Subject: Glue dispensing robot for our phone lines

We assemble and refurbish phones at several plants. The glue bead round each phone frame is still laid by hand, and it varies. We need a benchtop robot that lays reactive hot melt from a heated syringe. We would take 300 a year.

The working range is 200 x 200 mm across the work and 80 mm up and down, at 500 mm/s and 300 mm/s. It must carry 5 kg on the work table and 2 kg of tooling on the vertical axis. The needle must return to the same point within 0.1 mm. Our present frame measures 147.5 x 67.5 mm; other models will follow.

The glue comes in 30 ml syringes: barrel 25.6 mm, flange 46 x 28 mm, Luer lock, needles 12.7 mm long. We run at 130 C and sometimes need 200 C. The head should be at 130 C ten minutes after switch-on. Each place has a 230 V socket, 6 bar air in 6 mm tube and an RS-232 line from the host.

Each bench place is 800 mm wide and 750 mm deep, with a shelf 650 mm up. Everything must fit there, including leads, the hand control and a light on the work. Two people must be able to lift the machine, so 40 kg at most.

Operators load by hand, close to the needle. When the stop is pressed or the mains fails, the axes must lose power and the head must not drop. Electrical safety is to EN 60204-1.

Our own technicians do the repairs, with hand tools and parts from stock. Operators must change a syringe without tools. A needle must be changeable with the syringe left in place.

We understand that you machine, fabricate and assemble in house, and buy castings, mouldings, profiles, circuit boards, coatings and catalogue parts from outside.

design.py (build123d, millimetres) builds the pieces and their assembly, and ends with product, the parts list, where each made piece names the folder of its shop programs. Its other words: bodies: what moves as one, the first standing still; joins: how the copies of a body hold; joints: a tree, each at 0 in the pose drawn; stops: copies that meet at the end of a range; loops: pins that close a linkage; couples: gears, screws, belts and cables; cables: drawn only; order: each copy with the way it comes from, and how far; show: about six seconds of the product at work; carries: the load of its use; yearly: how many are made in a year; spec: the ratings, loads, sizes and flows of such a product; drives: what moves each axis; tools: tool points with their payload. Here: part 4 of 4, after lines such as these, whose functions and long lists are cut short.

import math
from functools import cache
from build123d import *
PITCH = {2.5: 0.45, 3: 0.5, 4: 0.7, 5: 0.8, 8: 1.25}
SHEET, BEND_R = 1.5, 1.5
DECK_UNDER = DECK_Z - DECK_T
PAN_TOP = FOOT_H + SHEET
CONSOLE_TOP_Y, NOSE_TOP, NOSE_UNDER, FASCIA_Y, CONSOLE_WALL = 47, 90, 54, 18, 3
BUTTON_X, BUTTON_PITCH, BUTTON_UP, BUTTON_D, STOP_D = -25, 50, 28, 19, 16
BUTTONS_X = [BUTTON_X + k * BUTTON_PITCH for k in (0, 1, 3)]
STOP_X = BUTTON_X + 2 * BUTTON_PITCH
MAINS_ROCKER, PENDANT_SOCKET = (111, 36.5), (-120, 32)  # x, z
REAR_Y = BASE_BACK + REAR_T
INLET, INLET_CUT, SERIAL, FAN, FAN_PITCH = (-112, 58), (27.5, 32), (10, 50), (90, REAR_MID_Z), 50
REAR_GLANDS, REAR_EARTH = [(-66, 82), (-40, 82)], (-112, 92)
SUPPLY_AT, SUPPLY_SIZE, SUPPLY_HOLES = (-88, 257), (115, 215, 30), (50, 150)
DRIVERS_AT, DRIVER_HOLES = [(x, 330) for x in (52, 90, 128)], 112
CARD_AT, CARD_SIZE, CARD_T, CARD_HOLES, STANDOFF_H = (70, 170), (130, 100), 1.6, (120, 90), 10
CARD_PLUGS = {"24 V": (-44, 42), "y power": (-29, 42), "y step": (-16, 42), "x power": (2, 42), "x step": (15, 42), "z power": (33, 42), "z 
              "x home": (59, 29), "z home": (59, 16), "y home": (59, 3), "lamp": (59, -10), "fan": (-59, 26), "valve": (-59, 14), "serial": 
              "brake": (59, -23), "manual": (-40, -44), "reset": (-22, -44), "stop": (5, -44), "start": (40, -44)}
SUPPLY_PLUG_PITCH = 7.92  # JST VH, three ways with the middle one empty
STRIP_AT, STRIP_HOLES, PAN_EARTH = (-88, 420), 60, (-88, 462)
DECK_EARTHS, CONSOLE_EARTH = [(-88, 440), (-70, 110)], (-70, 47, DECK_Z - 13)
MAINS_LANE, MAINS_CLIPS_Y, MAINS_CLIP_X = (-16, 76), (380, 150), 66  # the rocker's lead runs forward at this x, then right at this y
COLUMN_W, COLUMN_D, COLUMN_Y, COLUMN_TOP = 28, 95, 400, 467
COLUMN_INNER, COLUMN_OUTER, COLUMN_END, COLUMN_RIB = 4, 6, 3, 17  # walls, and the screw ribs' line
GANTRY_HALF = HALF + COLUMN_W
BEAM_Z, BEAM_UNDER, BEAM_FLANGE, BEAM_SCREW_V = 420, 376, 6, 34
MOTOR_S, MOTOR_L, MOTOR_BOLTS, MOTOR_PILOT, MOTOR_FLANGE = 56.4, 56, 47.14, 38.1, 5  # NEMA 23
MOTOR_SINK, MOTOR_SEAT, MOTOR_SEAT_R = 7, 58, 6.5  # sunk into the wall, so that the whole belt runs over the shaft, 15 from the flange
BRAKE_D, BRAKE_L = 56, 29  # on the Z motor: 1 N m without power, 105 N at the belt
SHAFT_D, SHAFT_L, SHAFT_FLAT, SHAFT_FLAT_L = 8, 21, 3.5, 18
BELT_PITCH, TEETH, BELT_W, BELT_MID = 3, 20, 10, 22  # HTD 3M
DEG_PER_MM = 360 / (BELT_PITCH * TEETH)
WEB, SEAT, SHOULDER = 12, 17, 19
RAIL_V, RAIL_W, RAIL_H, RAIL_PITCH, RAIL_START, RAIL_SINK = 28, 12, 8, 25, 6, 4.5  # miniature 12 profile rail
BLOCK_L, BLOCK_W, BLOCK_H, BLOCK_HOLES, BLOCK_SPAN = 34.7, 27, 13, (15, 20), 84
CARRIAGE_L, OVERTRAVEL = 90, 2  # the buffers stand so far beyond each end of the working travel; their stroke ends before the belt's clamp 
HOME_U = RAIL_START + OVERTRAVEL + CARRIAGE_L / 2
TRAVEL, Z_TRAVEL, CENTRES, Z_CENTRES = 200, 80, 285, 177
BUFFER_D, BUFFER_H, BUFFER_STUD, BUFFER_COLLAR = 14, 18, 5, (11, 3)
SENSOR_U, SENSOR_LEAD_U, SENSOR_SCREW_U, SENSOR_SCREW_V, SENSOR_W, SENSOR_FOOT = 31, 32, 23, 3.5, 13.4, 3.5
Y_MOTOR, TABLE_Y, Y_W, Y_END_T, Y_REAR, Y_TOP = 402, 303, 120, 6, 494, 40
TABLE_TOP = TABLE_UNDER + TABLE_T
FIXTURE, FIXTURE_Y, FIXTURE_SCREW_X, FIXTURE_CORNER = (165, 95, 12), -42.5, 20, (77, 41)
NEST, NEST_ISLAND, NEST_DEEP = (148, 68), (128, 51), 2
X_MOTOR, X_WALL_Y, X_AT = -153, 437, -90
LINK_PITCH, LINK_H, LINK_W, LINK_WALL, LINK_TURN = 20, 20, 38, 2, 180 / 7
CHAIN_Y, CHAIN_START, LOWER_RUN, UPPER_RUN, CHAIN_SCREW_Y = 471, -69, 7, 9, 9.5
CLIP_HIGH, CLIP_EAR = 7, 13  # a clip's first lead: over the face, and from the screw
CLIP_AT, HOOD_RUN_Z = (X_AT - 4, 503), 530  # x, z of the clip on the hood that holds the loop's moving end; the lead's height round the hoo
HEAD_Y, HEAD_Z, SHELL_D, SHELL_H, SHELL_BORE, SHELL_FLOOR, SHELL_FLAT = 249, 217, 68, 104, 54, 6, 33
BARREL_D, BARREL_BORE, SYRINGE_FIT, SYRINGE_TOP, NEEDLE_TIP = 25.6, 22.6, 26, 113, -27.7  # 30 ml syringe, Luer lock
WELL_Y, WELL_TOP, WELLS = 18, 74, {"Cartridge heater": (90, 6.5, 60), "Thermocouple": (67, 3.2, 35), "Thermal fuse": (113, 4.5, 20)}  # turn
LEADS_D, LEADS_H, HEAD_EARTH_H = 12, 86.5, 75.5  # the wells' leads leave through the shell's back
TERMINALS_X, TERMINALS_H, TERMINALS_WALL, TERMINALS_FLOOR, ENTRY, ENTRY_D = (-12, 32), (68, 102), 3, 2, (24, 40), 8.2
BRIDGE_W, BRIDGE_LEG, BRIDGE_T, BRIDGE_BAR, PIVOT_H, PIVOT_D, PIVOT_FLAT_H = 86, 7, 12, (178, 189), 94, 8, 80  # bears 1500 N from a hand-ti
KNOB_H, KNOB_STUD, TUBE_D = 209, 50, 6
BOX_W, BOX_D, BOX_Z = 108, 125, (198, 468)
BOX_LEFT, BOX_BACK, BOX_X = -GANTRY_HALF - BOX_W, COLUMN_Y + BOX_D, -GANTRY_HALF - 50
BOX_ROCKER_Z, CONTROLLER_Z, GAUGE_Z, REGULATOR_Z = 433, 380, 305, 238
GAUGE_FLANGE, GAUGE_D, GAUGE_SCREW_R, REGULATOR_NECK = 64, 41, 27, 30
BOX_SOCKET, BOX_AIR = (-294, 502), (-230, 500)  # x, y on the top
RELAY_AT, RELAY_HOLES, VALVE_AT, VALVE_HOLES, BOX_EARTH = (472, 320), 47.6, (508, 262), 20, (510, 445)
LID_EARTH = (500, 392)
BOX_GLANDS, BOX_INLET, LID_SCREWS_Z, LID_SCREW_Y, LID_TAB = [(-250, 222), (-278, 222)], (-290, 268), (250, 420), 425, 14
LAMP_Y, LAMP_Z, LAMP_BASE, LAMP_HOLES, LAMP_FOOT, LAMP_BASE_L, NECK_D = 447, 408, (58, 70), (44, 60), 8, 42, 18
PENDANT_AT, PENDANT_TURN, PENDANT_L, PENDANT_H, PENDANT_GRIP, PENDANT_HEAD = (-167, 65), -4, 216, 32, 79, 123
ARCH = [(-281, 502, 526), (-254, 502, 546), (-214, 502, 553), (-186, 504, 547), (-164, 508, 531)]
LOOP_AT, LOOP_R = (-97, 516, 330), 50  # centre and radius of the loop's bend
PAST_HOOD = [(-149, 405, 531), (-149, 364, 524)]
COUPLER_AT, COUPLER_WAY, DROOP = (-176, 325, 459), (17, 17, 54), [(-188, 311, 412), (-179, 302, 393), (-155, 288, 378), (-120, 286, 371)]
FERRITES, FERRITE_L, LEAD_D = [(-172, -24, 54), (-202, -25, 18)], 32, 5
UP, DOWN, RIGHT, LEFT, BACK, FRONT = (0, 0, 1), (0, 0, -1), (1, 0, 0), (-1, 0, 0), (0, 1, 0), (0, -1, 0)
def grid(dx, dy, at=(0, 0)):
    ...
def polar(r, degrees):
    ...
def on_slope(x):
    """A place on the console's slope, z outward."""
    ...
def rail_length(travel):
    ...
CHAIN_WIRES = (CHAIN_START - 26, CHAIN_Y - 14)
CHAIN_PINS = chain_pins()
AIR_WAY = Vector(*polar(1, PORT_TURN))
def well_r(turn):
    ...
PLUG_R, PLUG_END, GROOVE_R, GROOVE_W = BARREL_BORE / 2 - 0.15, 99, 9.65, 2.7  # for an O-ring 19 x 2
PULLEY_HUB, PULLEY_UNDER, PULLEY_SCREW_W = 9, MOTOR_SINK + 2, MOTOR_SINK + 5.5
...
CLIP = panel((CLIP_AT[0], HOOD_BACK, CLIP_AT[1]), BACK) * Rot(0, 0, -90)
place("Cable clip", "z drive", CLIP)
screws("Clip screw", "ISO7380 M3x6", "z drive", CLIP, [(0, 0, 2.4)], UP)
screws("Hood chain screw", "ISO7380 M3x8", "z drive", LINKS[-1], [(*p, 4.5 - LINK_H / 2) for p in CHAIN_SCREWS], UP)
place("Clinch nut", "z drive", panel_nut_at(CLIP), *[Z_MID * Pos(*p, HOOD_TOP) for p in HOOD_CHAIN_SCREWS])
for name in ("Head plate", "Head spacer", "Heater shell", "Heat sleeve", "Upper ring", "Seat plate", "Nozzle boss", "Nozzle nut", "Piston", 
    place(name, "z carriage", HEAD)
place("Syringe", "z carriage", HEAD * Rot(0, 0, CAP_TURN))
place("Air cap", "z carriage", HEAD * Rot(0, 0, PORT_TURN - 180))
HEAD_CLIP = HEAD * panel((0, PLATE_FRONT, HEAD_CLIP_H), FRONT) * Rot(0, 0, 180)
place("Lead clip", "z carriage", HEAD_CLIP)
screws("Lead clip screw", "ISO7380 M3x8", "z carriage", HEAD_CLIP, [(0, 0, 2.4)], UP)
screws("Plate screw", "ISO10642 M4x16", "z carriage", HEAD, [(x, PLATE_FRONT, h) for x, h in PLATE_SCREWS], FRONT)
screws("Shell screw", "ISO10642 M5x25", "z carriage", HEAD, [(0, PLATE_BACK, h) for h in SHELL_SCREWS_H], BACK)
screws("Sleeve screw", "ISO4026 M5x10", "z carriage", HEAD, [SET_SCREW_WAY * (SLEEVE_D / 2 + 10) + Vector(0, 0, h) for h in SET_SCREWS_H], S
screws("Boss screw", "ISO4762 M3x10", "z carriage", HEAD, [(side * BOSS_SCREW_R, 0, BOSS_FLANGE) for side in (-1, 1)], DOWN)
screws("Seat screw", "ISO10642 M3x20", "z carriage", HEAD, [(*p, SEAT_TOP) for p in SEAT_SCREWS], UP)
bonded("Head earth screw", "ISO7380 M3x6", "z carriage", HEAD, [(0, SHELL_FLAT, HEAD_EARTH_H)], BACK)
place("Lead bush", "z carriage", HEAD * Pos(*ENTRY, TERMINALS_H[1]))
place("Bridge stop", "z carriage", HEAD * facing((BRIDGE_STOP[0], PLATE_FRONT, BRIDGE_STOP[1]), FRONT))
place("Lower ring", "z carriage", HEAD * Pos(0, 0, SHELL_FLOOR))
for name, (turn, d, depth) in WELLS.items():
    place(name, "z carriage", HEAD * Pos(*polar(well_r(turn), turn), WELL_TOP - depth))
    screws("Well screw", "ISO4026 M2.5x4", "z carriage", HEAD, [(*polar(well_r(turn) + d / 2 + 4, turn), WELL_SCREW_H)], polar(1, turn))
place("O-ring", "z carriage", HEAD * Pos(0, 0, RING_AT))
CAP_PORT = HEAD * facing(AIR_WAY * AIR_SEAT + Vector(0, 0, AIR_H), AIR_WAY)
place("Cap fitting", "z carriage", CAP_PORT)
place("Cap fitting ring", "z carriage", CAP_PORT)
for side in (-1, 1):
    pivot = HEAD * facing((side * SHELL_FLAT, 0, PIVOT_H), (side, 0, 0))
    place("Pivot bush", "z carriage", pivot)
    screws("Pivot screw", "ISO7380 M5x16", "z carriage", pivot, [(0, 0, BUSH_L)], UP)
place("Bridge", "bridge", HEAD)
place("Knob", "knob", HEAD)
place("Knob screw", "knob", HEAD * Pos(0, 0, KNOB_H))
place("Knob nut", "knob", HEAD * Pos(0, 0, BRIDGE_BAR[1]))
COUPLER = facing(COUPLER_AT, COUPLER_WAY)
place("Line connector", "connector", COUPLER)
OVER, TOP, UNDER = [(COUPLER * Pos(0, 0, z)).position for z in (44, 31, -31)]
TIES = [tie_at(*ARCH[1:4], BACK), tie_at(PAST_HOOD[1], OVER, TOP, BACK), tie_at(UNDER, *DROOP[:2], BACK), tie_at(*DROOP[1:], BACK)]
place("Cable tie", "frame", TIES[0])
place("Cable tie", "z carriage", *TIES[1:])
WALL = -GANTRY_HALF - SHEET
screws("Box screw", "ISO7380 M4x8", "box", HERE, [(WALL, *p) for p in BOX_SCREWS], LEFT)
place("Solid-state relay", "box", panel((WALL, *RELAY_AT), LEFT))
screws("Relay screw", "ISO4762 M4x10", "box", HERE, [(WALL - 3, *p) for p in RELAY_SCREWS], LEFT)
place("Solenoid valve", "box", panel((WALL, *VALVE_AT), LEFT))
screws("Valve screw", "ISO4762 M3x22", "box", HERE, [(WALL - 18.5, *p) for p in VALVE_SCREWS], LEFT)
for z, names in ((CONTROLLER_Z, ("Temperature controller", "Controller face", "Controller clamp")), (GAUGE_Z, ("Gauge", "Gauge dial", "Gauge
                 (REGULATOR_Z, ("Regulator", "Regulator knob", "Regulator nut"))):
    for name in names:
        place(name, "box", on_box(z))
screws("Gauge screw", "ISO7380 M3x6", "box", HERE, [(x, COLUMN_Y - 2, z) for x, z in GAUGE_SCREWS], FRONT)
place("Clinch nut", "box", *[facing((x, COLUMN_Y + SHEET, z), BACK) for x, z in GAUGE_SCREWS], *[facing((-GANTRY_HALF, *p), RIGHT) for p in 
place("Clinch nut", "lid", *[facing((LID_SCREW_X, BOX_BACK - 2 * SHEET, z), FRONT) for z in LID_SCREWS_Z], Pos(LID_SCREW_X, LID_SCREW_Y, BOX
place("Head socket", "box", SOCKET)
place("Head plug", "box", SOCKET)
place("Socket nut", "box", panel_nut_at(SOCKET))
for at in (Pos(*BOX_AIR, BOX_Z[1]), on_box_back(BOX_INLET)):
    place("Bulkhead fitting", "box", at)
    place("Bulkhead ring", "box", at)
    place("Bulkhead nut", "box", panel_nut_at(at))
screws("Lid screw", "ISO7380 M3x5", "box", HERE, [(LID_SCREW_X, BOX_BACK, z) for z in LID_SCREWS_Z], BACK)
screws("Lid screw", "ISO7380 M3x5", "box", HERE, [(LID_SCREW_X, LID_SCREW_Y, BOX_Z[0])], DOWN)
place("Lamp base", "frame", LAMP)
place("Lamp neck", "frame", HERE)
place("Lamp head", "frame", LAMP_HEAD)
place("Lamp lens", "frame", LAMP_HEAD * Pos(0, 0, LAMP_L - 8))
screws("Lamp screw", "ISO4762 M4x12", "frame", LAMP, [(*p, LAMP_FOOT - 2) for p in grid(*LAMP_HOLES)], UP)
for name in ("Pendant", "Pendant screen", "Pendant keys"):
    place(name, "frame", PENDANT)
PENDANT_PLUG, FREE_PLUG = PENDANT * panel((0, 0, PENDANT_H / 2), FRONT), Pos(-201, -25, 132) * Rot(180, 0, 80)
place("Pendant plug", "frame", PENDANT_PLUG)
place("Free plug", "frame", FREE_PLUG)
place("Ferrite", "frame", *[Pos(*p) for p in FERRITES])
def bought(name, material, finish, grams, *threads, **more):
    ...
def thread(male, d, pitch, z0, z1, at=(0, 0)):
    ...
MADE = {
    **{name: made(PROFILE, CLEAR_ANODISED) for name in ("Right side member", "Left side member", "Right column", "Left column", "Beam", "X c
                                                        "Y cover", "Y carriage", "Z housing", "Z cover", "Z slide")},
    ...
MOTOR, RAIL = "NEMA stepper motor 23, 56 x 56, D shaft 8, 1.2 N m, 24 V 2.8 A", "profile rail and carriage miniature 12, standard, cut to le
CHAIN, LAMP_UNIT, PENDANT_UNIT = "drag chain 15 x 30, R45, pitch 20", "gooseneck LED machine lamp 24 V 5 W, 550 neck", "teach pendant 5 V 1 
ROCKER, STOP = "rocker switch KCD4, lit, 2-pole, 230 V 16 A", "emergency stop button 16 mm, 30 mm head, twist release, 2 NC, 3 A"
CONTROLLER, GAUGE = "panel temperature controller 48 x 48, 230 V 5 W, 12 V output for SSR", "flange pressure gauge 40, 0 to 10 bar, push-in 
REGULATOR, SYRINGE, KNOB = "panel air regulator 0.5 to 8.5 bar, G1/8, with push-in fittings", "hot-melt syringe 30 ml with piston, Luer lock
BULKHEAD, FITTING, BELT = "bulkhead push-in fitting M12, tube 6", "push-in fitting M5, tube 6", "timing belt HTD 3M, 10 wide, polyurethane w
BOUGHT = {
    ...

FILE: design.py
    "Pulley": bought("timing pulley HTD 3M, 20 teeth, 10 mm belt, bore 8", "aluminium", "aluminium", 13,
                     *[{"male": False, "d": 4, "pitch": 0.7, "from": [x * SHAFT_FLAT, y * SHAFT_FLAT, PULLEY_SCREW_W], "to": [x * PULLEY_HUB, y * PULLEY_HUB, PULLEY_SCREW_W]} for x, y in ((1, 0), (0, 1))]),
    "Belt": bought(BELT.format(2 * CENTRES + TEETH * BELT_PITCH), "rubber", "#e8e6dc plastic", 19, flexible=True),
    "Z belt": bought(BELT.format(2 * Z_CENTRES + TEETH * BELT_PITCH), "rubber", "#e8e6dc plastic", 13, flexible=True),
    "Rail": bought(RAIL, "bearing steel", "ground steel", 190), "Z rail": bought(RAIL, "bearing steel", "ground steel", 112),
    "Ball block": bought(RAIL, "bearing steel", "ground steel", 34, *[thread(False, 3, 0.5, BLOCK_H, BLOCK_H - 3.8, p) for p in grid(*BLOCK_HOLES)]),
    "Buffer": bought("urethane-sleeved stop pin 14 x 18, core 8, collar 11, stud M5x5", "steel C45", "black rubber", 11, thread(True, 5, 0.8, 0, -BUFFER_STUD)),
    "Home sensor": bought("slotted photoelectric sensor, 5 mm gap, 24 V 15 mA, NPN", "PBT", "black plastic", 2),
    "Chain link": bought(CHAIN, "PA6", "black plastic", 5), "Divided chain link": bought(CHAIN, "PA6", "black plastic", 5.2),
    "Chain end": bought(CHAIN, "PA6", "black plastic", 4.5),
    "Push button": bought("stainless push button 19 mm, momentary, 24 V 5 A", "stainless steel", "stainless steel", 22, thread(True, BUTTON_D, 1, 0, -18)),
    "Start button": bought("stainless push button 19 mm, momentary, 24 V 5 A, lit ring", "stainless steel", "stainless steel", 22, thread(True, BUTTON_D, 1, 0, -18)),
    "Stop button": bought(STOP, "PA6", "black plastic", 14, thread(True, STOP_D, 1, 0, -16)), "Stop mushroom": bought(STOP, "PC", "#e02530 plastic", 5),
    "Rocker switch": bought(ROCKER, "PA6", "black plastic", 12), "Rocker key": bought(ROCKER, "PC", "#a8141c plastic", 1.5),
    "D-shell socket": bought("D-shell panel socket DE-15", "PBT", "#2c2f86 plastic", 6),
    "Serial socket": bought("D-shell panel socket DE-9", "PBT", "#2c2f86 plastic", 6),
    "Mains inlet": bought("IEC appliance inlet C14, 10 A, with fuse T4A, snap-in, 1.5 mm panel", "PA6", "black plastic", 18),
    "Power supply": bought("enclosed power supply 230 V to 24 V 200 W, 8.8 A, 215 x 115 x 30", "aluminium", "aluminium", 660, *[thread(False, 4, 0.7, 0, 6, p) for p in grid(*SUPPLY_HOLES)]),
    "Stepper driver": bought("microstepping driver 20 to 50 V, 4.2 A peak", "aluminium", "black paint", 230),
    "Terminal strip": bought("barrier terminal strip, 4 poles, 600 V 15 A", "PBT", "black plastic", 35),
    "Fan": bought("axial fan 60 x 60 x 25, 24 V 2 W, with M4 inserts", "PBT", "black plastic", 50, *[thread(False, 4, 0.7, 0, 25, p) for p in grid(FAN_PITCH, FAN_PITCH)]),
    "Temperature controller": bought(CONTROLLER, "ABS", "black plastic", 115), "Controller face": bought(CONTROLLER, "acrylic", "#8d918e plastic", 0.7),
    "Controller clamp": bought(CONTROLLER, "ABS", "grey plastic", 4),
    "Gauge": bought(GAUGE, "steel", "black paint", 85), "Gauge dial": bought(GAUGE, "aluminium", "#d2d3da paint", 1.4), "Gauge pointer": bought(GAUGE, "aluminium", "black paint", 0.07),
    "Regulator": bought(REGULATOR, "aluminium", "grey paint", 170, thread(True, REGULATOR_NECK, 1.5, 0, 11 - SHEET)), "Regulator knob": bought(REGULATOR, "POM", "black plastic", 12),
    "Regulator nut": bought("regulator ring nut M30x1.5", "POM", "#d5382c plastic", 3.5, thread(False, REGULATOR_NECK, 1.5, 0, 7)),
    "Solid-state relay": bought("solid state relay SSR-10DA, 380 V 10 A, control 3 to 32 V DC", "PBT", "black plastic", 95),
    "Solenoid valve": bought("solenoid valve 3/2, G1/8, 24 V 3 W, with push-in fittings", "aluminium", "aluminium", 110),
    "Head socket": bought("circular connector GX16, 7 poles, 250 V 5 A, panel socket with female contacts", "zinc", "nickel", 10, thread(True, 16, 1, 0, -8), thread(True, 16, 1, 1.5, 7.5)),
    "Head plug": bought("circular connector GX16, 7 poles, 250 V 5 A, cable plug", "zinc", "nickel", 18, thread(False, 16, 1, 2, 7.5)),
    "Line connector": bought("circular line connector pair GX16, 7 poles, 250 V 5 A", "zinc", "nickel", 36),
    "Bulkhead fitting": bought(BULKHEAD, "brass", "brass", 16, thread(True, 12, 1, 0, -14)), "Bulkhead ring": bought(BULKHEAD, "POM", "#33309a plastic", 0.6),
    "Cap fitting": bought(FITTING, "brass", "nickel", 5, thread(True, 5, 0.8, 0, -4)), "Cap fitting ring": bought(FITTING, "POM", "#4a2a96 plastic", 0.45),
    "Cartridge heater": bought("cartridge heater 6.5 x 60, 230 V 200 W, with earth lead", "stainless steel", "stainless steel", 11),
    "Thermocouple": bought("thermocouple probe type K, 3.2 x 35", "stainless steel", "stainless steel", 2),
    "Thermal fuse": bought("thermal fuse 240 C, 250 V 10 A, sleeved", "ceramic", "white ceramic", 1.2),
    "Syringe": bought(SYRINGE, "PPS", "black plastic", 20), "Piston": bought(SYRINGE, "PTFE", "white plastic", 2.5),
    "Needle": bought("dispensing needle, all stainless, gauge 20, 12.7 long, Luer lock", "stainless steel", "stainless steel", 2),
    "Knob": bought(KNOB, "PA6", "black plastic", 10), "Knob screw": bought(KNOB, "steel", "zinc steel", 7, thread(True, 5, 0.8, 0, -KNOB_STUD)),
    "Lamp base": bought(LAMP_UNIT, "ABS", "black plastic", 110), "Lamp neck": bought(LAMP_UNIT, "steel", "black plastic", 330),
    "Lamp head": bought(LAMP_UNIT, "ABS", "black plastic", 150), "Lamp lens": bought(LAMP_UNIT, "glass", "clear", 24),
    "Pendant": bought(PENDANT_UNIT, "ABS", "#a9aa90 plastic", 380), "Pendant screen": bought(PENDANT_UNIT, "acrylic", "#33262b plastic", 45),
    "Pendant keys": bought(PENDANT_UNIT, "silicone", "#d6e0ec plastic", 24),
    "Cable clip": bought("nylon P-clip for two 6 mm leads, M3", "PA6", "black plastic", 1.8), "Lead clip": bought("nylon P-clip for a 6 mm lead, M3", "PA6", "black plastic", 1.6),
    "Wire bush": bought("nylon snap bush, 19 hole, 4 wall", "PA6", "black plastic", 0.45), "Long wire bush": bought("nylon snap bush, 19 hole, 6 wall", "PA6", "black plastic", 0.55),
    **{name: bought(f"toothed lock washer DIN 6797 M{m}", "spring steel", "zinc steel", grams)
       for name, m, grams in (("Toothed washer", 4, 0.14), ("Bond washer M3", 3, 0.06), ("Bond washer M4", 4, 0.14), ("Bond washer M5", 5, 0.2))},
    "Lead bush": bought("silicone cord guard for a 6 mm lead, 8.2 hole", "silicone", "black rubber", 0.5),
    "Cable tie": bought("cable tie 2.5 wide, nylon", "PA6", "white plastic", 0.15), "Ferrite": bought("moulded ferrite bead 18 x 32", "ferrite", "black plastic", 22),
    "Free plug": bought("moulded D-shell plug DE-15, on the pendant's lead", "PVC", "#1f2080 plastic", 25),
    "Pendant plug": bought("moulded D-shell plug DE-15 with thumbscrews", "PVC", "#1f2080 plastic", 25, *[thread(True, 2.5, 0.45, 0, -4, p) for p in DSUB_POSTS]),
}
BOUGHT["Pendant"]["threads"] = [{"male": False, "d": 2.5, "pitch": 0.45, "from": [x, 0, PENDANT_H / 2], "to": [x, 5, PENDANT_H / 2]} for x, _ in DSUB_POSTS]


def xyz(at, *point):
    return [round(c, 3) for c in (at * Pos(*point or (0, 0, 0))).position]


def way_of(at, way=UP):
    return [round(c, 4) for c in (at * Pos(*way)).position - at.position]

def members(*units):
    return [copy for name in PLACES for copy in copies(name, *units)]


def one(name, *units):
    return copies(name, *units)[0]


BODIES = {"frame": [], "table": members("y carriage"), "carriage": members("x carriage", "z drive"), "head": members("z carriage", "Head earth screw"),
          **{unit: members(unit) for unit in [f"{axis} {part}" for axis in DRIVES for part in ("rotor", "idler")] + ["bridge", "knob", "connector"] + [LINK_UNITS[k] for k in ROLLING]}}
CARRIERS = {"y": ("frame", "table", -1), "x": ("frame", "carriage", 1), "z": ("carriage", "head", -1)}  # what carries the axis, what it moves, its sign along u
LINK_BODIES = ["carriage" if unit == "x carriage" else unit for unit in LINK_UNITS]
JOINTS, COUPLES, STOPS, JOINS = [], [], [], []
for axis, at in DRIVES.items():
    (travel, centres, sides), (on, moves, sign) = STROKES[axis], CARRIERS[axis]
    drive, rotor, wheel, car = (f"{axis} {unit}" for unit in ("drive", "rotor", "idler", "carriage"))
    ends, belt = [sign * (u - DRAWN_AT[axis]) for u in (HOME_U - OVERTRAVEL, HOME_U + travel + OVERTRAVEL)], one("Z belt" if axis == "z" else "Belt", drive)
    # The range runs from buffer to buffer; the controller keeps to the working travel inside it, counted from the home flag
    JOINTS += [{"name": axis, "type": "slide", "on": on, "moves": moves, "at": xyz(CARRIAGES[axis], 0, RAIL_V, SEAT + RAIL_H), "axis": way_of(at, (sign, 0, 0)), "range": sorted(ends)},
               {"name": rotor, "type": "hinge", "on": on, "moves": rotor, "at": xyz(at), "axis": way_of(at)},
               {"name": wheel, "type": "hinge", "on": on, "moves": wheel, "at": xyz(at, centres, 0, BELT_MID), "axis": way_of(at)}]
    COUPLES += [{"follows": rotor, "drive": axis, "ratio": -sign * DEG_PER_MM, "between": [one("Pulley", rotor), one("Clamp base", car)], "belt": belt},
                {"follows": wheel, "drive": rotor, "between": [one("Idler", wheel), one("Pulley", rotor)], "belt": belt}]
    STOPS += [{"joint": axis, "at": end, "between": [one(SLIDES[axis][0]), buffer]} for end, buffer in zip(ends, copies("Buffer", drive)[::len(sides)])]
    JOINS += [[one("Idler pin", drive), one("Idler block", drive), "press"], [one("E-clip", drive), one("Idler pin", drive), "snap"],
              *[[ring, one("Idler", wheel), "press"] for ring in copies("Bearing outer ring", wheel)]]
JOINTS += [{"name": "knob", "type": "screw", "on": "bridge", "moves": "knob", "at": xyz(HEAD, 0, 0, BRIDGE_BAR[1]), "axis": list(UP), "pitch": PITCH[5],
            "range": [0, round(360 * (BRIDGE_BAR[1] - KNOB_H + KNOB_STUD) / PITCH[5])], "comes_out": True}]
JOINTS.insert(-1, {"name": "bridge", "type": "hinge", "on": "head", "moves": "bridge", "at": xyz(HEAD, 0, 0, PIVOT_H), "axis": list(RIGHT), "range": [0, 148], "after": {"knob": 1800, "z": 60},
                   "holds_by": ["Knob screw-1", "Thrust stud-1"]})
STOPS += [{"joint": "bridge", "at": 0, "between": ["Bridge-1", "Bridge stop-1"]}]
# The line connector hangs freely in the head's lead
JOINTS += [{"name": "connector", "type": "hinge", "on": "head", "moves": "connector", "at": list(COUPLER_AT), "axis": way_of(COUPLER), "slack": True}]
JOINTS += [{"name": f"chain {k}", "type": "hinge", "on": LINK_BODIES[k - 1], "moves": LINK_BODIES[k], "at": xyz(LINKS[k]), "axis": list(FRONT), "limp": True,
            "range": [-CHAIN_PINS[k][3] - 8 * (k > ROLLING[0]), LINK_TURN + 10 - CHAIN_PINS[k][3]]} for k in ROLLING]
JOINS += [*[[dowel, host, "press"] for unit, hosts in (("y drive", ["Deck-1"] * 2), ("y carriage", ["Y carriage-1"] * 2), ("x carriage", ["X carriage-1"] * 2), ("beam", ["Beam-1"] * 4),
                                                       ("frame", ["Left side member-1"] * 2 + ["Right side member-1"] * 2)) for dowel, host in zip(copies("Dowel", unit), hosts)],
          ["Rocker switch-1", "Floor pan-1", "snap"], ["Rocker switch-2", "Side box-1", "snap"], ["Mains inlet-1", "Rear panel-1", "snap"],
          *[[bush, wall, "snap"] for bush, wall in zip(copies("Wire bush") + copies("Long wire bush"), ("Right column-1", "Right side member-1", "Right column-1", "Beam-1"))],
          *[[nut, sheet, "press"] for unit, sheet in (("pan", "Floor pan-1"), ("z drive", "Motor hood-1"), ("back", "Beam back-1"), ("box", "Side box-1"), ("lid", "Box lid-1"))
            for nut in copies("Clinch nut", unit)],
          ["Thrust stud-1", "Air cap-1", "press"], ["Lead bush-1", "Head spacer-1", "press"],
          ["Needle-1", "Syringe-1", "press"],  # a Luer taper, drawn tight by a quarter turn of its lugs
          ["Pendant-1", "Deck-1", "rests"], ["Pendant-1", "Left side member-1", "rests"]]


# Order of assembly. Screws on the drives and on all that moves are set with medium thread locker
def put(names, way, travel, *units):
    return [{"put": [copy for name in names.split(", ") for copy in copies(name, *units)], "from": list(way), "travel": travel}]


def axial(name, *units, travel=None, sign=1):
    """Each copy comes along its own axis: screws, nuts, dowels and panel parts."""
    steps = {}
    for copy, (at, unit) in zip(copies(name), PLACES[name]):
        if not units or unit in units:
            steps.setdefault(tuple(way_of(at, (0, 0, sign))), []).append(copy)
    return [{"put": names, "from": list(way), "travel": travel or SCREWS.get(name, [10])[-1] + 4} for way, names in steps.items()]


def washed(name, travel=None):
    """A joint's toothed washer, then its screws."""
    return axial(WASHED[name], name, travel=travel or 4) + axial(name, travel=travel)


def group(name, steps, way, travel):
    return [{"group": name, "steps": steps}, {"put": ["@" + name], "from": list(way), "travel": travel}]


def first(names, *units):
    return [{"put": put(names, UP, 0, *units)[0]["put"]}]


def drive_steps(axis):
    """Rails, sensor and motor. The belt is closed round the loose idler and hooked over the pulley; only then does the idler's pin come
    through the wall. The lock screws stay slack until the tension screw has drawn each strand to 50 N."""
    at, z = DRIVES[axis], "Z " if axis == "z" else ""
    drive, rotor, wheel, car = (f"{axis} {unit}" for unit in ("drive", "rotor", "idler", "carriage"))
    out, behind, rings = way_of(at), way_of(at, DOWN), list(zip(copies("Bearing inner ring", drive), copies("Bearing outer ring", wheel)))
    blocks, motor = copies("Ball block", car), MOTORS[axis]
    return [*put((z + "rail").capitalize(), out, 60, drive), *axial("Rail screw", drive),
            *[{"put": blocks[k::2], "from": way_of(at, RIGHT), "travel": rail_length(STROKES[axis][0]) + 40 - DRAWN_AT[axis]} for k in (0, 1)],
            *axial("Buffer", drive, travel=60), *put("Home sensor", out, 60, drive), *axial("Sensor screw", drive),
            *group(rotor, first(f"{motor}, {motor} shaft", drive, rotor) + put("Pulley", out, 20, rotor) + axial("Pulley screw", rotor), behind, 90), *axial("Motor screw", drive),
            {"group": f"{axis} belt", "steps": [*first("Idler", wheel), {"put": list(rings[0]), "from": behind, "travel": 8}, *put("Bearing spacer", out, 12, drive),
                                                {"put": list(rings[1]), "from": out, "travel": 8}, *put((z + "belt").capitalize(), way_of(at, RIGHT), 20, drive),
                                                *put("Clamp base", out, 20, car), *put("Clamp cover", way_of(at, BACK), 10, car), *axial("Clamp screw", car)]},
            {"put": [f"@{axis} belt"], "path": [way_of(at, (-10, 0, 0)), way_of(at, (0, 0, 60))]},
            *group(f"{axis} tensioner", first("Idler block", drive) + put("Idler pin", out, 12, drive), behind, 70), *put("E-clip", way_of(at, RIGHT), 8, drive),
            *put("Tension lug", behind, 70, drive), *axial("Lock screw", drive), *axial("Tension screw", drive)]


def carriage_steps(axis, name):
    car, out = f"{axis} carriage", way_of(DRIVES[axis])
    return [*group(car, first(name) + put("Home flag", way_of(DRIVES[axis], DOWN), 20, car) + axial("Flag screw", car), out, 60), *axial("Block screw", car), *axial("Clamp fixing", car)]


def clinched(name, unit):
    """A piece of sheet with its nuts, which go in before the powder coat."""
    return first(name) + axial("Clinch nut", unit, travel=3)


def earth_steps(unit):
    return axial("Earth stud", unit) + axial("Toothed washer", unit, travel=12) + axial("Earth nut", unit)


def socket_steps(unit):
    return axial("D-shell socket", unit, travel=12) + axial("Serial socket", unit, travel=12) + axial("Jack post", unit) + axial("Jack nut", unit, travel=6) + earth_steps(unit)


SLOPE_OUT = way_of(on_slope(0))
REAR_END, FRONT_END = ([{"put": [plate], "from": list(UP), "travel": 40}, step] for plate, step in zip(copies("Y end plate"), axial("End screw")))
ORDER = [
    *first("Deck"), *put("Right side member", RIGHT, 30), *put("Left side member", LEFT, 30), *washed("Deck screw"), *washed("Deck earth screw"),
    *axial("Dowel", "y drive"), *put("Y bed", UP, 20), *axial("Bed screw"), *drive_steps("y"), *carriage_steps("y", "Y carriage"), *axial("Dowel", "y carriage"),
    *group("front", first("Front frame") + put("Foot block", FRONT, 10) + axial("Foot block screw"), FRONT, 20),
    *put("Rear frame", BACK, 20), *washed("Frame screw"), *put("Y cover", UP, 40), *REAR_END,
    *put("Table", UP, 8), *axial("Table screw"), *put("Front stop, Side stop", UP, 20), *axial("Stop screw"), *put("Fixture", UP, 20), *axial("Fixture screw"),
    # The beam rides on its own dowels in the left column until the right column closes the gantry; then the screws go in
    *axial("Dowel", "frame"), *put("Left column", LEFT, 20),
    *group("beam", first("Beam") + axial("Dowel", "beam") + drive_steps("x") + carriage_steps("x", "X carriage") + axial("Dowel", "x carriage"), RIGHT, 20),
    *group("column", first("Right column") + axial("Wire bush", "column"), RIGHT, 20), *washed("Column screw", 45), *washed("Beam screw", 45),
    *axial("Long wire bush"), {"put": ["Wire bush-2"], "path": [[-14, 0, 0], [0, 0, -80]]}, {"put": ["Wire bush-3"], "path": [[-14, 0, 0], [0, 60, 0]]},
    *put("Column cap", UP, 10), *axial("Column cap screw"), *put("X cover", FRONT, 40), *axial("Cover screw", "frame"),
    *put("Chain end, Chain link, Divided chain link", UP, 30), *axial("Chain screw"),
    *group("z unit", first("Z housing") + drive_steps("z"), FRONT, 100), *axial("Housing screw"), *carriage_steps("z", "Z slide"),
    *put("Z cap", FRONT, 80), *axial("Z cap screw"), *put("Z cover", FRONT, 20), *axial("Cover screw", "z drive"),
    *group("hood", clinched("Motor hood", "z drive"), UP, 90), *axial("Hood screw"), *axial("Hood side screw"),
    {"put": copies("Hood chain screw"), "path": [[0, 0, -30], [70, 0, 0], [0, 60, 0]]}, *put("Cable clip", BACK, 10, "z drive"), *axial("Clip screw", "z drive"),
    *group("back", clinched("Beam back", "back"), BACK, 10), *axial("Back screw"), *put("Cable clip", BACK, 10, "back"), *axial("Clip screw", "back"),
    *group("head", [*first("Heater shell"), *put("Lower ring", UP, 110),
                    *group("sleeve", first("Heat sleeve") + put("Nozzle boss", DOWN, 10) + axial("Boss screw") + put(", ".join(WELLS), UP, 90) + axial("Well screw"), UP, 130),
                    *put("Upper ring", UP, 14), *put("Seat plate", UP, 10), *axial("Seat screw"), *axial("Sleeve screw"), *washed("Head earth screw"),
                    *group("terminals", first("Head spacer") + axial("Lead bush"), BACK, 10), *put("Head plate", BACK, 10), *axial("Shell screw"),
                    *put("Lead clip", FRONT, 10, "z carriage"), *axial("Lead clip screw"), *axial("Bridge stop"),
                    *group("syringe", first("Syringe, Piston") + put("Needle", DOWN, 10), UP, 150), *put("Nozzle nut", DOWN, 30),
                    *group("cap", first("Air cap") + put("Thrust stud", UP, 8) + put("O-ring", DOWN, 10) + put("Cap fitting, Cap fitting ring", AIR_WAY, 8), UP, 20),
                    *put("Bridge", FRONT, 50), *axial("Pivot bush"), *axial("Pivot screw"),
                    *group("knob", first("Knob, Knob screw") + put("Knob nut", DOWN, 36), UP, 36)], FRONT, 30), *axial("Plate screw"),
    *group("box", clinched("Side box", "box"), LEFT, 20), *axial("Box screw"), *put("Solid-state relay, Solenoid valve", LEFT, 110), *axial("Relay screw"), *axial("Valve screw"),
    *earth_steps("box"), *axial("Gland", "box"), *axial("Gland nut", "box"),
    *[{"put": [body, ring], "from": way_of(at), "travel": 18} for body, ring, (at, _) in zip(copies("Bulkhead fitting"), copies("Bulkhead ring"), PLACES["Bulkhead ring"])],
    *axial("Bulkhead nut", travel=15), *axial("Head socket", travel=16), *axial("Socket nut", travel=14), *axial("Head plug"),
    {"put": ["Regulator-1", "Regulator knob-1"], "path": [[0, 42, 0], [-90, 0, 0]]}, *axial("Regulator nut", travel=42),
    *put("Gauge, Gauge dial, Gauge pointer", FRONT, 46), *axial("Gauge screw"), *put("Temperature controller, Controller face", FRONT, 90),
    {"put": ["Controller clamp-1"], "path": [[0, 85, 0], [-90, 0, 0]]}, *put("Rocker switch, Rocker key", FRONT, 30, "box"),
    *group("lid", clinched("Box lid", "lid") + earth_steps("lid"), LEFT, 20), *axial("Lid screw"),
    {"put": ["Line connector-1"], "from": list(LEFT), "travel": 30},
    *put("Lamp base, Lamp neck, Lamp head, Lamp lens", RIGHT, 20), *axial("Lamp screw"),
    # The pan comes wired. The machine's leads are plugged to it through the front frame's arch and the rear window, and are unplugged there before it is lowered
    *group("pan", [*clinched("Floor pan", "pan"), *put("Power supply, Stepper driver, Terminal strip, Standoff, Lead clip", UP, 20, "pan"), *axial("Supply screw"), *axial("Clip screw", "pan"),
                   *axial("Driver screw"), *axial("Strip screw"), *axial("Standoff screw"), *put("Motion card", UP, 20), *axial("Card screw"), *socket_steps("pan"),
                   *put("Rocker switch, Rocker key", FRONT, 30, "pan")], DOWN, 90), *axial("Pan screw"), *put("Foot", DOWN, 16),
    *group("console", first("Console") + put("Push button, Start button", SLOPE_OUT, 40) + put("Stop button, Stop mushroom", SLOPE_OUT, 42) + axial("Button nut", travel=34)
           + axial("Stop nut", travel=37) + washed("Console earth screw"), UP, 80),
    *[{"put": [copy], "from": list(way), "travel": 10} for copy, way in zip(copies("Console cap"), (RIGHT, LEFT))], *axial("Console screw"), *FRONT_END,
    *group("rear", [*first("Rear panel"), *axial("Mains inlet", travel=34), *axial("Fan"), *axial("Fan screw"), *axial("Gland", "rear"), *axial("Gland nut", "rear"), *socket_steps("rear")], BACK, 40),
    *axial("Rear screw"),
    *group("pendant", first("Pendant, Pendant screen, Pendant keys") + [{"put": ["Pendant plug-1"], "from": way_of(PENDANT_PLUG), "travel": 8}], LEFT, 100),
    *put("Free plug, Ferrite", FRONT, 20),  # they come moulded on the pendant's lead
    {"put": copies("Cable tie"), "in_place": "tied"},
]


def x_to(x):
    """X with the drag chain rolling: for each two pitches, one link lies down and one leaves the upper run."""
    rolled = max(x, 0) / (2 * LINK_PITCH)
    return {"x": x, **{f"chain {ROLLING[0] + k + step}": sign * LINK_TURN * min(max(rolled - k, 0), 1) for k in range(5) for step, sign in ((0, -1), (7, 1))}}


def x_run(stations, speed):
    return [{"move": x_to(b), "seconds": abs(b - a) / speed, "steady": True} for a, b in zip(stations, stations[1:])]


BEAD_X, BEAD_Y = [-X_AT + k * (NEST[0] / 2 - 4) for k in (-1, 1)], [HEAD_Y - TABLE_Y - FIXTURE_Y + k * (NEST[1] / 2 - 4) for k in (1, -1)]
BEAD_Z = round(TABLE_TOP + FIXTURE[2] - NEST_DEEP + 0.4 - HEAD_Z - NEEDLE_TIP, 1)  # the tip 0.4 over the nest's floor
ACROSS = [BEAD_X[0], 40, 80, 120, BEAD_X[1]]
SHOW = [{"move": {"z": 50}, "seconds": 0.5}, {"move": {**x_to(BEAD_X[0]), "y": BEAD_Y[0]}, "seconds": 0.5}, {"move": {"z": BEAD_Z}, "seconds": 0.5},
        *x_run(ACROSS, 130), {"move": {"y": BEAD_Y[1]}, "seconds": 0.5, "steady": True}, *x_run(ACROSS[::-1], 130), {"move": {"y": BEAD_Y[0]}, "seconds": 0.5, "steady": True},
        {"move": {"z": 60}, "seconds": 0.6}, {"move": {"y": -140}, "seconds": 0.8}]


def station(body, point, way):
    return [body, [round(c, 2) for c in point], [round(c, 3) for c in way.normalized()]]


def laid(d, body, *corners):
    """Straight runs, bent at three diameters' radius."""
    points = [Vector(p) for p in corners]
    ways = [(b - a).normalized() for a, b in zip(points, points[1:])]
    run = [(points[0], ways[0])]
    for corner, before, after in zip(points[1:], ways, ways[1:]):
        back = max(3.2 * d * math.tan(math.radians(before.get_angle(after)) / 2), d / 2)
        run += [(corner - before * back, before), (corner + after * back, after)]
    run.append((points[-1], ways[-1]))
    return [station(body, p, way) for k, (p, way) in enumerate(run) if not k or (p - run[k - 1][0]).dot(way) > 0.3]


def hung(start, end, *spans):
    """A free curve through (body, point, point, ...) spans, which leaves along start and arrives along end."""
    bodies, points = zip(*[(span[0], Vector(p)) for span in spans for p in span[1:]])
    ways = [Vector(start), *[(b - a).normalized() + (c - b).normalized() for a, b, c in zip(points, points[1:], points[2:])], Vector(end)]
    return [station(*row) for row in zip(bodies, points, ways)]


def cable(d, colour, through, insulation="rubber"):
    return {"d": d, "finish": f"{colour} {insulation}", "through": through}


def wire(d, colour, *corners):
    return cable(d, colour, laid(d, "frame", *corners))


def card(plug, z=CARD_Z + CARD_T):
    return CARD_AT[0] + CARD_PLUGS[plug][0], CARD_AT[1] + CARD_PLUGS[plug][1], z


def supply(terminal, z=PAN_TOP + SUPPLY_SIZE[2] - 12):
    return SUPPLY_AT[0] + 9.5 * (terminal - 4), SUPPLY_AT[1] + SUPPLY_SIZE[1] / 2 - 7, z


def barrier(pole, side, z=PAN_TOP + 10):
    return STRIP_AT[0] + 12 * (pole - 1.5), STRIP_AT[1] + 6 * side, z


def driver(axis, dx, dy, z=PAN_TOP + DRIVER_H):
    x, y = DRIVERS_AT["yxz".index(axis)]
    return x + dx, y + dy, z


def arch(d, colour, start, end, z):
    """From one upright terminal to another."""
    return wire(d, colour, start, (*start[:2], z), (*end[:2], z), end)


def in_chain(y):
    return [station(body, (at * Pos(LINK_PITCH / 2, y - CHAIN_Y, 0)).position, Vector(way_of(at, RIGHT))) for at, body in zip(LINKS, LINK_BODIES)]


EARTH, CORE, LOFT, CHAIN_END, CHAIN_Z = "#7fae2a", 2.5, DECK_UNDER - 4, CHAIN_PINS[-1][0] - LINK_PITCH, (CHAIN_PINS[0][1], CHAIN_PINS[-1][1])
REAR_STUD, PAN_STUD, BOX_STUD, LID_STUD = (REAR_EARTH[0], REAR_Y - 8.5, REAR_EARTH[1]), (*PAN_EARTH, PAN_TOP + 8.5), (WALL - 8.5, *BOX_EARTH), (BOX_LEFT + 10, *LID_EARTH)
DECK_TAGS, CONSOLE_TAG = [(*p, DECK_UNDER - 2.7) for p in DECK_EARTHS], Vector(CONSOLE_EARTH) - Vector(0, 0, 2.7)
# The bonds to rear panel, deck and console have slack, so that panel, pan and console can be laid aside
MAINS = [wire(CORE, EARTH, (INLET[0], 477, INLET[1] + 8), (INLET[0], 464, INLET[1] + 8), (INLET[0], 464, REAR_EARTH[1]), REAR_STUD),
         wire(CORE, EARTH, REAR_STUD, (-104, 480, 96), (-98, 410, 100), (-98, 410, 80), (*PAN_EARTH, 76), PAN_STUD), arch(CORE, EARTH, PAN_STUD, barrier(2, 1), 45),
         wire(CORE, EARTH, PAN_STUD, (-92, 466, 42), (-134, 455, 42), (-134, 410, 92), (*DECK_EARTHS[0], 92), DECK_TAGS[0]),
         wire(CORE, EARTH, DECK_TAGS[1], (*DECK_EARTHS[1], 96), (-70, 170, 96), (-70, 170, 76), (*CONSOLE_EARTH[:2], 76), CONSOLE_TAG)]
# To the rocker and back runs one sheathed four-core lead, clipped to the pan
FLOOR_RUN = PAN_TOP + CLIP_HIGH
REAR_END, FRONT_END = (-52, 444, 36), (MAINS_CLIP_X + 12, MAINS_LANE[1], FLOOR_RUN)
MAINS.append(wire(6, "black", REAR_END, (MAINS_LANE[0], 444, FLOOR_RUN), (*MAINS_LANE, FLOOR_RUN), FRONT_END))
for pole, (colour, side) in enumerate((("brown", -1), ("blue", 1))):
    tab, pin = MAINS_ROCKER[0] + 7 * side, INLET[0] + 7 * side
    MAINS += [wire(CORE, colour, (pin, 477, INLET[1] + 4), (pin, 452 + 4 * pole, INLET[1] + 4), (-72, 446, 54), REAR_END),
              wire(CORE, colour, REAR_END, (-72, 438, 58), barrier(pole, 1, 58), barrier(pole, 1)),
              *[wire(CORE, colour, FRONT_END, (tab, MAINS_LANE[1] - 4, MAINS_ROCKER[1] + dz), (tab, FASCIA_Y + 26, MAINS_ROCKER[1] + dz)) for dz in (-5.5, 5.5)]]
MAINS += [arch(CORE, colour, barrier(pole, -1), supply(pole), 60) for pole, colour in enumerate(("brown", "blue", EARTH))]
LINKS_TO_BOX = [[(gland[0], REAR_Y + 25, gland[1]), (gland[0] - 8, 549, gland[1] + 1), (gland[0] - 45, 562 + 8 * k, 100), (-170, 560 + 8 * k, 129 - 10 * k), (box[0] + 25, 572 + 4 * k, 175),
                 (box[0], 572, box[1] - 16), (box[0], BOX_BACK + 23, box[1])] for k, (gland, box) in enumerate(zip(REAR_GLANDS, BOX_GLANDS[::-1]))]
ROCKER_TABS = [(BOX_X + 7 * side, COLUMN_Y + 26, BOX_ROCKER_Z) for side in (-1, 1)]
BASE_SHEATH, BOX_SHEATH = (-80, 446, 78), (-290, 474, 432)  # where the side box's three-core lead is stripped

MAINS.append(cable(6, "black", laid(6, "frame", BASE_SHEATH, (-66, 470, 82), (-66, 500, 82)) + hung(BACK, FRONT, ("frame", *LINKS_TO_BOX[0]))
                   + laid(6, "frame", (-278, 519, 222), (-278, 496, 222), (-278, 500, 300), (-304, 480, 345), (-304, 480, 415), BOX_SHEATH)))
MAINS += [wire(CORE, colour, BASE_SHEATH, barrier(pole, 0, 74), barrier(pole, 0)) for pole, colour in enumerate(("brown", "blue", EARTH))]
MAINS += [wire(CORE, colour, BOX_SHEATH, (-280, 469, 444), (x, 452, z + 5.5), (x, y, z + 5.5)) for colour, (x, y, z) in zip(("brown", "blue"), ROCKER_TABS)]

LOW_VOLTS = [wire(CORE, colour, supply(k), supply(k, z), (supply(k)[0], 250, z), (card("24 V")[0] + dx, card("24 V")[1], z), (card("24 V")[0] + dx, *card("24 V")[1:]))
             for colour, k, dx, z in (("black", 4, SUPPLY_PLUG_PITCH / 2, 66), ("red", 7, -SUPPLY_PLUG_PITCH / 2, 62))]
for axis in DRIVES:
    LOW_VOLTS += [arch(4.5, "red", card(f"{axis} power"), driver(axis, 1, 18), LOFT), arch(4, "grey", card(f"{axis} step"), driver(axis, 9, -34), LOFT)]
for x, plug, length in zip((*BUTTONS_X, STOP_X), ("manual", "reset", "start", "stop"), (35, 35, 35, 38)):  # each with a loop, to lay the console on the deck
    tag, bend = [(on_slope(x) * Pos(0, 0, -length - more)).position for more in (0, 10)]
    LOW_VOLTS.append(wire(4, "grey", tag, bend, (card(plug)[0], 90, bend.Z), (card(plug)[0], 130, 94), *[(card(plug)[0], 190, z) for z in (94, 64)], card(plug, 64), card(plug)))
LOW_VOLTS += [wire(4, "grey", (PENDANT_SOCKET[0], FASCIA_Y + 8, 32), (-120, 42, 32), (-120, 56, 44), (-110, 115, 50), card("pendant", 50), card("pendant")),
              wire(4, "grey", (SERIAL[0], REAR_Y - 6.5, SERIAL[1]), (SERIAL[0], 440, SERIAL[1]), (-6, 260, 50), (-6, 190, 50), card("serial", 50), card("serial")),
              wire(4, "black", (FAN[0] - 30, 490, 46), (24, 490, 46), (24, 440, 46), (8, 260, 46), card("fan", 46), card("fan")),
              cable(5, "black", laid(5, "frame", card("valve"), card("valve", 54), (-22, 200, 54), (-22, 438, 54), (-40, 465, 82), (-40, 500, 82))
                    + hung(BACK, FRONT, ("frame", *LINKS_TO_BOX[1])) + laid(5, "frame", (-250, 519, 222), (-250, 500, 222), (-250, 492, 282), (-252, 508, 300), (WALL - 22, 508, 300)))]

GANTRY_X = GANTRY_HALF - COLUMN_OUTER - 3
SOCKETS = {axis: (at * Pos(MOTOR_S / 2 + 6, 0, MOTOR_SINK + 7.5 - MOTOR_L)).position for axis, at in DRIVES.items()}
SENSORS = {axis: (at * Pos(SENSOR_LEAD_U, 0, WEB)).position for axis, at in DRIVES.items()}
BRAKE = (DRIVES["z"] * Pos(0, -15, MOTOR_SINK - MOTOR_L - BRAKE_L)).position
AXES = [wire(5, "black", driver("y", 5, 38), driver("y", 5, 38, LOFT), (0, 345, LOFT), (0, 345, SOCKETS["y"].Z), SOCKETS["y"]),
        wire(3, "grey", card("y home"), card("y home", 76), (-16, 200, 76), (-16, 350, 98), (0, SENSORS["y"].Y, 98), SENSORS["y"]),
        wire(5, "black", driver("x", 5, 38), driver("x", 5, 38, LOFT), (95, 410, LOFT), (105, 447, 71), (GANTRY_X, 447, 71), (GANTRY_X, 468.5, 200), (GANTRY_X, 468.5, 417), (100, 468.5, 417),
             (40, SOCKETS["x"].Y, BEAM_Z), SOCKETS["x"]),
        wire(3, "grey", card("x home"), card("x home", 60), (148, 230, 60), (148, 400, 60), (134, 445.5, 65.5), (197, 445.5, 65.5), (197, 436, 110), (200, 478, 300), (200, 478, 400), (197, 467, 424),
             (-60, 467, 424), (SENSORS["x"].X, 467, BEAM_Z), SENSORS["x"]),
        cable(5, "black", laid(5, "frame", driver("z", 5, 38), driver("z", 5, 38, LOFT), (120, 410, LOFT), (122, 453, 71), (GANTRY_X, 453, 71), (GANTRY_X, 462.5, 200), (GANTRY_X, 462.5, 417),
                               (CHAIN_WIRES[0], 462.5, 417), (CHAIN_WIRES[0], 462.5, CHAIN_Z[0]), (CHAIN_START, 467, CHAIN_Z[0])) + in_chain(467)
              + laid(5, "carriage", (CHAIN_END, 467, CHAIN_Z[1]), (-136, 467, CHAIN_Z[1]), (-136, SOCKETS["z"].Y, 520), (-136, SOCKETS["z"].Y, 473), (SOCKETS["z"].X, SOCKETS["z"].Y, 473), SOCKETS["z"])),
        cable(3, "grey", laid(3, "frame", card("z home"), card("z home", 55), (148, 230, 55), (148, 400, 55), (128, 449.5, 64), (195, 449.5, 64), (195, 442, 110), (195, 455, 300), (195, 455, 400),
                              (197, 463, 424), (150, 463, 424), (100, 458, 428), (CHAIN_WIRES[0], 458, 428), (CHAIN_WIRES[0], 458, CHAIN_Z[0]), (CHAIN_START, 462, CHAIN_Z[0])) + in_chain(462)
              + laid(3, "carriage", (CHAIN_END, 462, CHAIN_Z[1]), (-135, 462, CHAIN_Z[1]), (-135, 396, 545), (-135, 396, SENSORS["z"].Z), (SENSORS["z"].X, 396, SENSORS["z"].Z), SENSORS["z"])),
        cable(3, "black", laid(3, "frame", card("brake"), card("brake", 45), (148, 230, 45), (148, 400, 45), (116, 456.5, 67.5), (199, 456.5, 67.5), (199, 474, 110), (192, 463, 300), (192, 463, 395),
                               (196, 458.5, 421), (150, 458.5, 421), (100, 454, 422), (CHAIN_WIRES[0], 454, 422), (CHAIN_WIRES[0], 454, CHAIN_Z[0]), (CHAIN_START, 458.5, CHAIN_Z[0])) + in_chain(458.5)
              + laid(3, "carriage", (CHAIN_END, 458.5, CHAIN_Z[1]), (BRAKE.X - 8, 458.5, CHAIN_Z[1]), (BRAKE.X, 470, 545), (BRAKE.X, 470, BRAKE.Z), BRAKE)),
        wire(3.5, "black", card("lamp"), card("lamp", 50), (148, 230, 50), (148, 400, 50), (122, 453.5, 64.5), (196, 453.5, 64.5), (192, 462, 110), (190, LAMP_Y, 330), (190, LAMP_Y, LAMP_Z),
             (GANTRY_HALF, LAMP_Y, LAMP_Z))]


def control(side, k, y=COLUMN_Y + 80):
    return BOX_X + 17.5 * side, y, CONTROLLER_Z + 6.6 * (k - 2.5)


def relay(side, end, x=WALL - 18):
    return x, RELAY_AT[0] + 14 * side, RELAY_AT[1] + 23 * end


def box_socket(dx, dy, z=BOX_Z[1] - 13):
    return BOX_SOCKET[0] + dx, BOX_SOCKET[1] + dy, z


# In the GX16 connectors earth lies in the middle, and an earthed spare pole on each side parts the two mains poles from the thermocouple's.
# The socket's shell has an earth tag under its nut; in plug and line connector the earth core is also soldered to the cord grip
LIVE_POLE, NEUTRAL_POLE, SENSOR_POLES = polar(3.7, 150), polar(3.7, 210), (3.2, 0)
SHELL_TAG = box_socket(9, 0, BOX_Z[1] - SHEET - 3)
BOX_WIRES = [wire(CORE, EARTH, BOX_SHEATH, (-276, 470, 450), (-242, 486, 450), (-242, *BOX_EARTH), BOX_STUD), wire(CORE, EARTH, BOX_STUD, (-240, 515, 440), box_socket(0, 0, 436), box_socket(0, 0)),
             wire(CORE, EARTH, BOX_STUD, (-240, 513, 449), box_socket(9, 0, 449), SHELL_TAG),
             wire(CORE, EARTH, BOX_STUD, (-240, 517, 436), (-275, 518, 405), (-272, 517, 330), (-300, 495, 360), (-292, *LID_EARTH), LID_STUD),
             *[wire(CORE, colour, (x, y, z - 5.5), (x, 450, z - 5.5), (x, 494 + 4 * k, 412), control(-1, 5 - k, 494 + 4 * k), control(-1, 5 - k)) for k, (colour, (x, y, z)) in enumerate(zip(("brown", "blue"), ROCKER_TABS))],
             wire(CORE, "brown", (*ROCKER_TABS[0][:2], 427.5), (-267, 442, 420), (-231, 442, 412), (-231, 442, 353), (-248, 442, 343), relay(-1, 1, -248), relay(-1, 1)),
             wire(CORE, "brown", relay(1, 1), relay(1, 1, -246), (-286, 512, 352), box_socket(*LIVE_POLE, 430), box_socket(*LIVE_POLE)),
             wire(CORE, "blue", (*ROCKER_TABS[1][:2], 427.5), (-253, 445, 424), box_socket(*NEUTRAL_POLE, 424), box_socket(*NEUTRAL_POLE)),
             *[wire(2, colour, control(1, k), control(1, k, 492 + 4 * k), (-243, 492 + 4 * k, 330), relay(side, -1, -243), relay(side, -1)) for k, (colour, side) in enumerate((("red", -1), ("black", 1)))],
             wire(3, "#d9c23a", control(1, 4), control(1, 4, 500), box_socket(*SENSOR_POLES, 420), box_socket(*SENSOR_POLES))]


def beside(points, *offset):
    return [Vector(p) + Vector(offset) for p in points]


def to_the_head(start, way, spans, behind):
    """Down through the clip on the beam, in a hanging U up into the clip on the hood, and round the hood; the air tube lies behind the lead, then over it."""
    anchored, clipped = [[(at * Pos(x, -CLIP_EAR - behind, CLIP_HIGH)).position for x in (-6, 6)] for at in (ANCHOR_CLIP, CLIP)]
    left, low, right = [Vector(LOOP_AT) + Vector(behind, behind, 0) + Vector(side) * LOOP_R for side in (LEFT, DOWN, RIGHT)]
    loop = [("frame", anchored[1], DOWN), ("frame", left, DOWN), ("carriage", low, RIGHT), ("carriage", right, UP), ("carriage", clipped[1], UP)]
    over, corner = [Vector(x, clipped[0].Y, HOOD_RUN_Z + behind) for x in (clipped[0].X, -153)]
    return (hung(way, DOWN, ("frame", start, *spans, *beside(ARCH[3:], 0, behind, 0), anchored[0]))
            + [station(body, point, Vector(heading)) for body, point, heading in loop]
            + laid(6, "carriage", clipped[0], over, corner, corner - Vector(0, 40, 0)))


ALONG, GRIPPED = Vector(way_of(COUPLER, DOWN)), [(HEAD_CLIP * Pos(x, -CLIP_EAR, CLIP_HIGH)).position for x in (6, -5)]


def in_head(d, colour, *corners):
    return cable(d, colour, laid(d, "head", *[(HEAD * Pos(*p)).position for p in corners]), "PTFE")


GUARD, SHEATH_END = [(HEAD * Pos(*ENTRY, h)).position for h in (TERMINALS_H[1] + 10, TERMINALS_H[1] - 6)]
HEAD_WIRES = [cable(6, "black", to_the_head((*BOX_SOCKET, BOX_Z[1] + 36), UP, ARCH[:3], 0) + hung(FRONT, ALONG, ("carriage", *PAST_HOOD), ("head", OVER), ("connector", TOP))),
              cable(6, "black", hung(ALONG, RIGHT, ("connector", UNDER), ("head", *DROOP, GRIPPED[0]))
                    + laid(6, "head", GRIPPED[1], (GUARD.X, GUARD.Y, GRIPPED[1].Z), GUARD, SHEATH_END))]
# The sheath ends inside the terminal box. From there the cores are insulated with PTFE, good for 260 C; the live one goes through the thermal fuse,
# and a crimped splice in the box, to the heater
STRIPPED, SPLICE, INSIDE_Y = (*ENTRY, TERMINALS_H[1] - 6), (8, 43, 78), SHELL_FLAT + 8.5


def from_well(name, dx, dy, x, dh):
    """Up from a well's mouth, and back through the shell at x and dh from the hole's middle."""
    start = (polar(well_r(WELLS[name][0]), WELLS[name][0])[0] + dx, WELL_Y + dy)
    return (*start, WELL_TOP), ((start[0] + x) / 2, start[1], LEADS_H + dh), (x, 29, LEADS_H + dh), (x, INSIDE_Y, LEADS_H + dh)


HEAD_WIRES += [in_head(1.5, "white", *from_well("Thermal fuse", -0.9, 0, -3.6, 2), (-3.6, INSIDE_Y, 96), (14, INSIDE_Y, 96), (18, INSIDE_Y, 90), STRIPPED),
               in_head(1.5, "white", *from_well("Thermal fuse", 0.9, 0, -3.6, -1), SPLICE), in_head(1.5, "white", *from_well("Cartridge heater", -0.9, 0, -1.2, -1), SPLICE),
               in_head(1.5, "white", *from_well("Cartridge heater", 0.9, 0, 0, 3.5), (20, INSIDE_Y, 88), STRIPPED),
               in_head(1.5, EARTH, *from_well("Cartridge heater", 0, 1.8, 0, -3.5), (0, INSIDE_Y, HEAD_EARTH_H - 2.5), (0, SHELL_FLAT + 2, HEAD_EARTH_H)),
               in_head(1.5, EARTH, (0, SHELL_FLAT + 2, HEAD_EARTH_H), (0, INSIDE_Y, HEAD_EARTH_H), (ENTRY[0], INSIDE_Y, HEAD_EARTH_H), STRIPPED),
               in_head(2, "#d9c23a", *from_well("Thermocouple", 0, 0, 3, 0), (ENTRY[0], ENTRY[1], LEADS_H), STRIPPED)]

AIR_IN, PORT_Y, PORT = BOX_BACK - 14, COLUMN_Y + 27, (CAP_PORT * Pos(0, 0, 15)).position
TIED = [(at * Pos(TUBE_D / 2, 0, 0)).position for at in TIES]
TUBES = [cable(d, "#e6e6e2", through) for d, through in (
    (6, laid(6, "frame", (BOX_INLET[0], AIR_IN, BOX_INLET[1]), (BOX_INLET[0], 490, BOX_INLET[1]), (-312, 462, REGULATOR_Z), (-312, PORT_Y, REGULATOR_Z), (BOX_X - 32, PORT_Y, REGULATOR_Z))),
    (4, laid(4, "frame", (BOX_X, PORT_Y, REGULATOR_Z + 32), (BOX_X, PORT_Y, 283), (BOX_X, 468, 279), (BOX_X, 468, GAUGE_Z), (BOX_X, COLUMN_Y + 42, GAUGE_Z))),
    (6, laid(6, "frame", (BOX_X, COLUMN_Y + 51, REGULATOR_Z), (BOX_X, 464, REGULATOR_Z), (-250, 482, 212), (WALL - 10, VALVE_AT[0], 212), (WALL - 10, VALVE_AT[0], VALVE_AT[1] - 29))),
    (6, laid(6, "frame", (WALL - 31, *VALVE_AT), (-264, *VALVE_AT), (-260, 512, 395), (*BOX_AIR, 428), (*BOX_AIR, BOX_Z[1] - 14))),
    (6, to_the_head((*BOX_AIR, BOX_Z[1] + 14), UP, [(-235, 503, 512), (-231, 507, 540), TIED[0]], TUBE_D)
     + hung(FRONT, -AIR_WAY, ("carriage", *beside(PAST_HOOD, 0, 0, TUBE_D)),
            ("head", TIED[1], *beside([COUPLER_AT], 0, 14, -4), TIED[2], *beside(DROOP[1:2], 0, TUBE_D, 0), TIED[3], PORT))))]

HANK = [(-181 - 5 * k + dx, y, z) for k in range(2) for dx, y, z in ((0, -9, 3), (-6, 12, 25), (-6, 8, 68), (-5, -16, 88 - 8 * k), (-2, -38, 62), (1, -34, 22))]
PENDANT_LEAD = cable(LEAD_D, "black", hung(way_of(PENDANT_PLUG), DOWN, ("frame", (PENDANT_PLUG * Pos(0, 0, 48)).position, (-169, -12, 127), *beside(FERRITES[:1], 0, 0, FERRITE_L)))
                     + hung(DOWN, UP, ("frame", FERRITES[0], (-175, -29, 22), *HANK[:-1], (-184, -58, 22), (-192, -44, 3), FERRITES[1]))
                     + hung(UP, UP, ("frame", *beside(FERRITES[1:], 0, 0, FERRITE_L), (FREE_PLUG * Pos(0, 0, 48)).position)))

# Supply rails
#   230 V, 2 A: fused inlet > console rocker > terminal strip > power supply, and on through the rear gland to the side box's rocker
#   230 V, 0.9 A in the box: rocker > temperature controller, and > solid-state relay > GX16 lead > thermal fuse > 200 W heater
#   24 V, 8.8 A: power supply > motion card; the stop relay on the card passes it on to the drivers (3 x 2.8 A a phase, 5 A from the rail) and, by a 0.5 A fuse, the valve
#   24 V, 0.85 A behind a 1.1 A fuse: sensors, lamp, fan and logic; and through the stop button, the relay's coil and the Z brake
#   5 V, 0.5 A and 3.3 V, 0.1 A: regulators on the card, for the drivers' inputs, the pendant and the logic
#   Earth: inlet > rear stud > pan stud > deck > console, and by a toothed washer at each joint > side members > frames, columns > beam;
#     pan stud > terminal strip > power supply and box stud > box lid, connector shells and GX16 lead > the head's shell > the heater's sheath
# Loads and inputs
#   X, Y, Z motors: one driver each (power and step leads from the card), 4 x 0.5 mm2; X and Z up the right column, Z on through the drag chain
#   Z brake, 0.38 A: card output, 2 x 0.25 mm2, the same way. Its spring holds the head whenever the stop button, the card or the mains cuts that current
#   X, Y, Z home sensors: card inputs, 3 x 0.14 mm2, the same ways. No encoders
#   Stop button: one contact in series with the stop relay's coil and the brake, one to a card input; the card reads the relay's output back.
#     Manual, reset and start buttons: card inputs
#   Plugs on the card that fit no other socket there: stop 4.2 mm pitch, 2 x 2 ways; valve 3 mm, 2 ways; brake 2 mm, 2 ways
#   Valve (rear gland), lamp (right column) and fan: card outputs, 2 x 0.25 mm2. Pendant and host: RS-232 from the card
#   Thermocouple: GX16 lead > temperature controller, whose 12 V output works the solid-state relay
CABLES = [*MAINS, *LOW_VOLTS, *AXES, *BOX_WIRES, *HEAD_WIRES, *TUBES, PENDANT_LEAD]

product = {
    "name": "Benchtop hot-melt glue dispensing robot",
    "yearly": 300,
    "pieces": {**{name: {"folder": name.lower().replace(" ", "_"), **piece} for name, piece in MADE.items()}, **BOUGHT},
    "bodies": BODIES, "joins": JOINS, "joints": JOINTS, "stops": STOPS, "couples": COUPLES,
    "loops": [{"between": [LINK_BODIES[ROLLING[-1]], "carriage"], "at": xyz(LINKS[ROLLING[-1] + 1]), "axis": list(FRONT)}],
    "drives": [{"joint": axis, "by": [one(MOTORS[axis], f"{axis} drive"), one(MOTORS[axis] + " shaft", f"{axis} rotor")], "rated": 60, "peak": 120, "speed": speed, "brake": axis == "z"}
               for axis, speed in (("x", 500), ("y", 500), ("z", 300))],
    "tools": [{"on": "Needle-1", "at": xyz(HEAD, 0, 0, NEEDLE_TIP), "payload_kg": 2}, {"on": "Table-1", "at": xyz(TABLE), "payload_kg": 5}],
    "carries": [{"on": ["Table-1"], "newtons": 50}],
    "cables": CABLES, "order": ORDER, "show": SHOW,
    "spec": {"grams": 32500, "volts": 230, "watts": 450, "hot": {"Cartridge heater-1": 200}, "loads": [{"in": "Syringe-1", "bar": 6}],
             "flows": [{"of": "air", "bar": 6, "in": xyz(CAP_PORT, 0, 0, 8), "out": xyz(HEAD, 0, 0, PLUG_END - 5), "bore": 2}]},
}
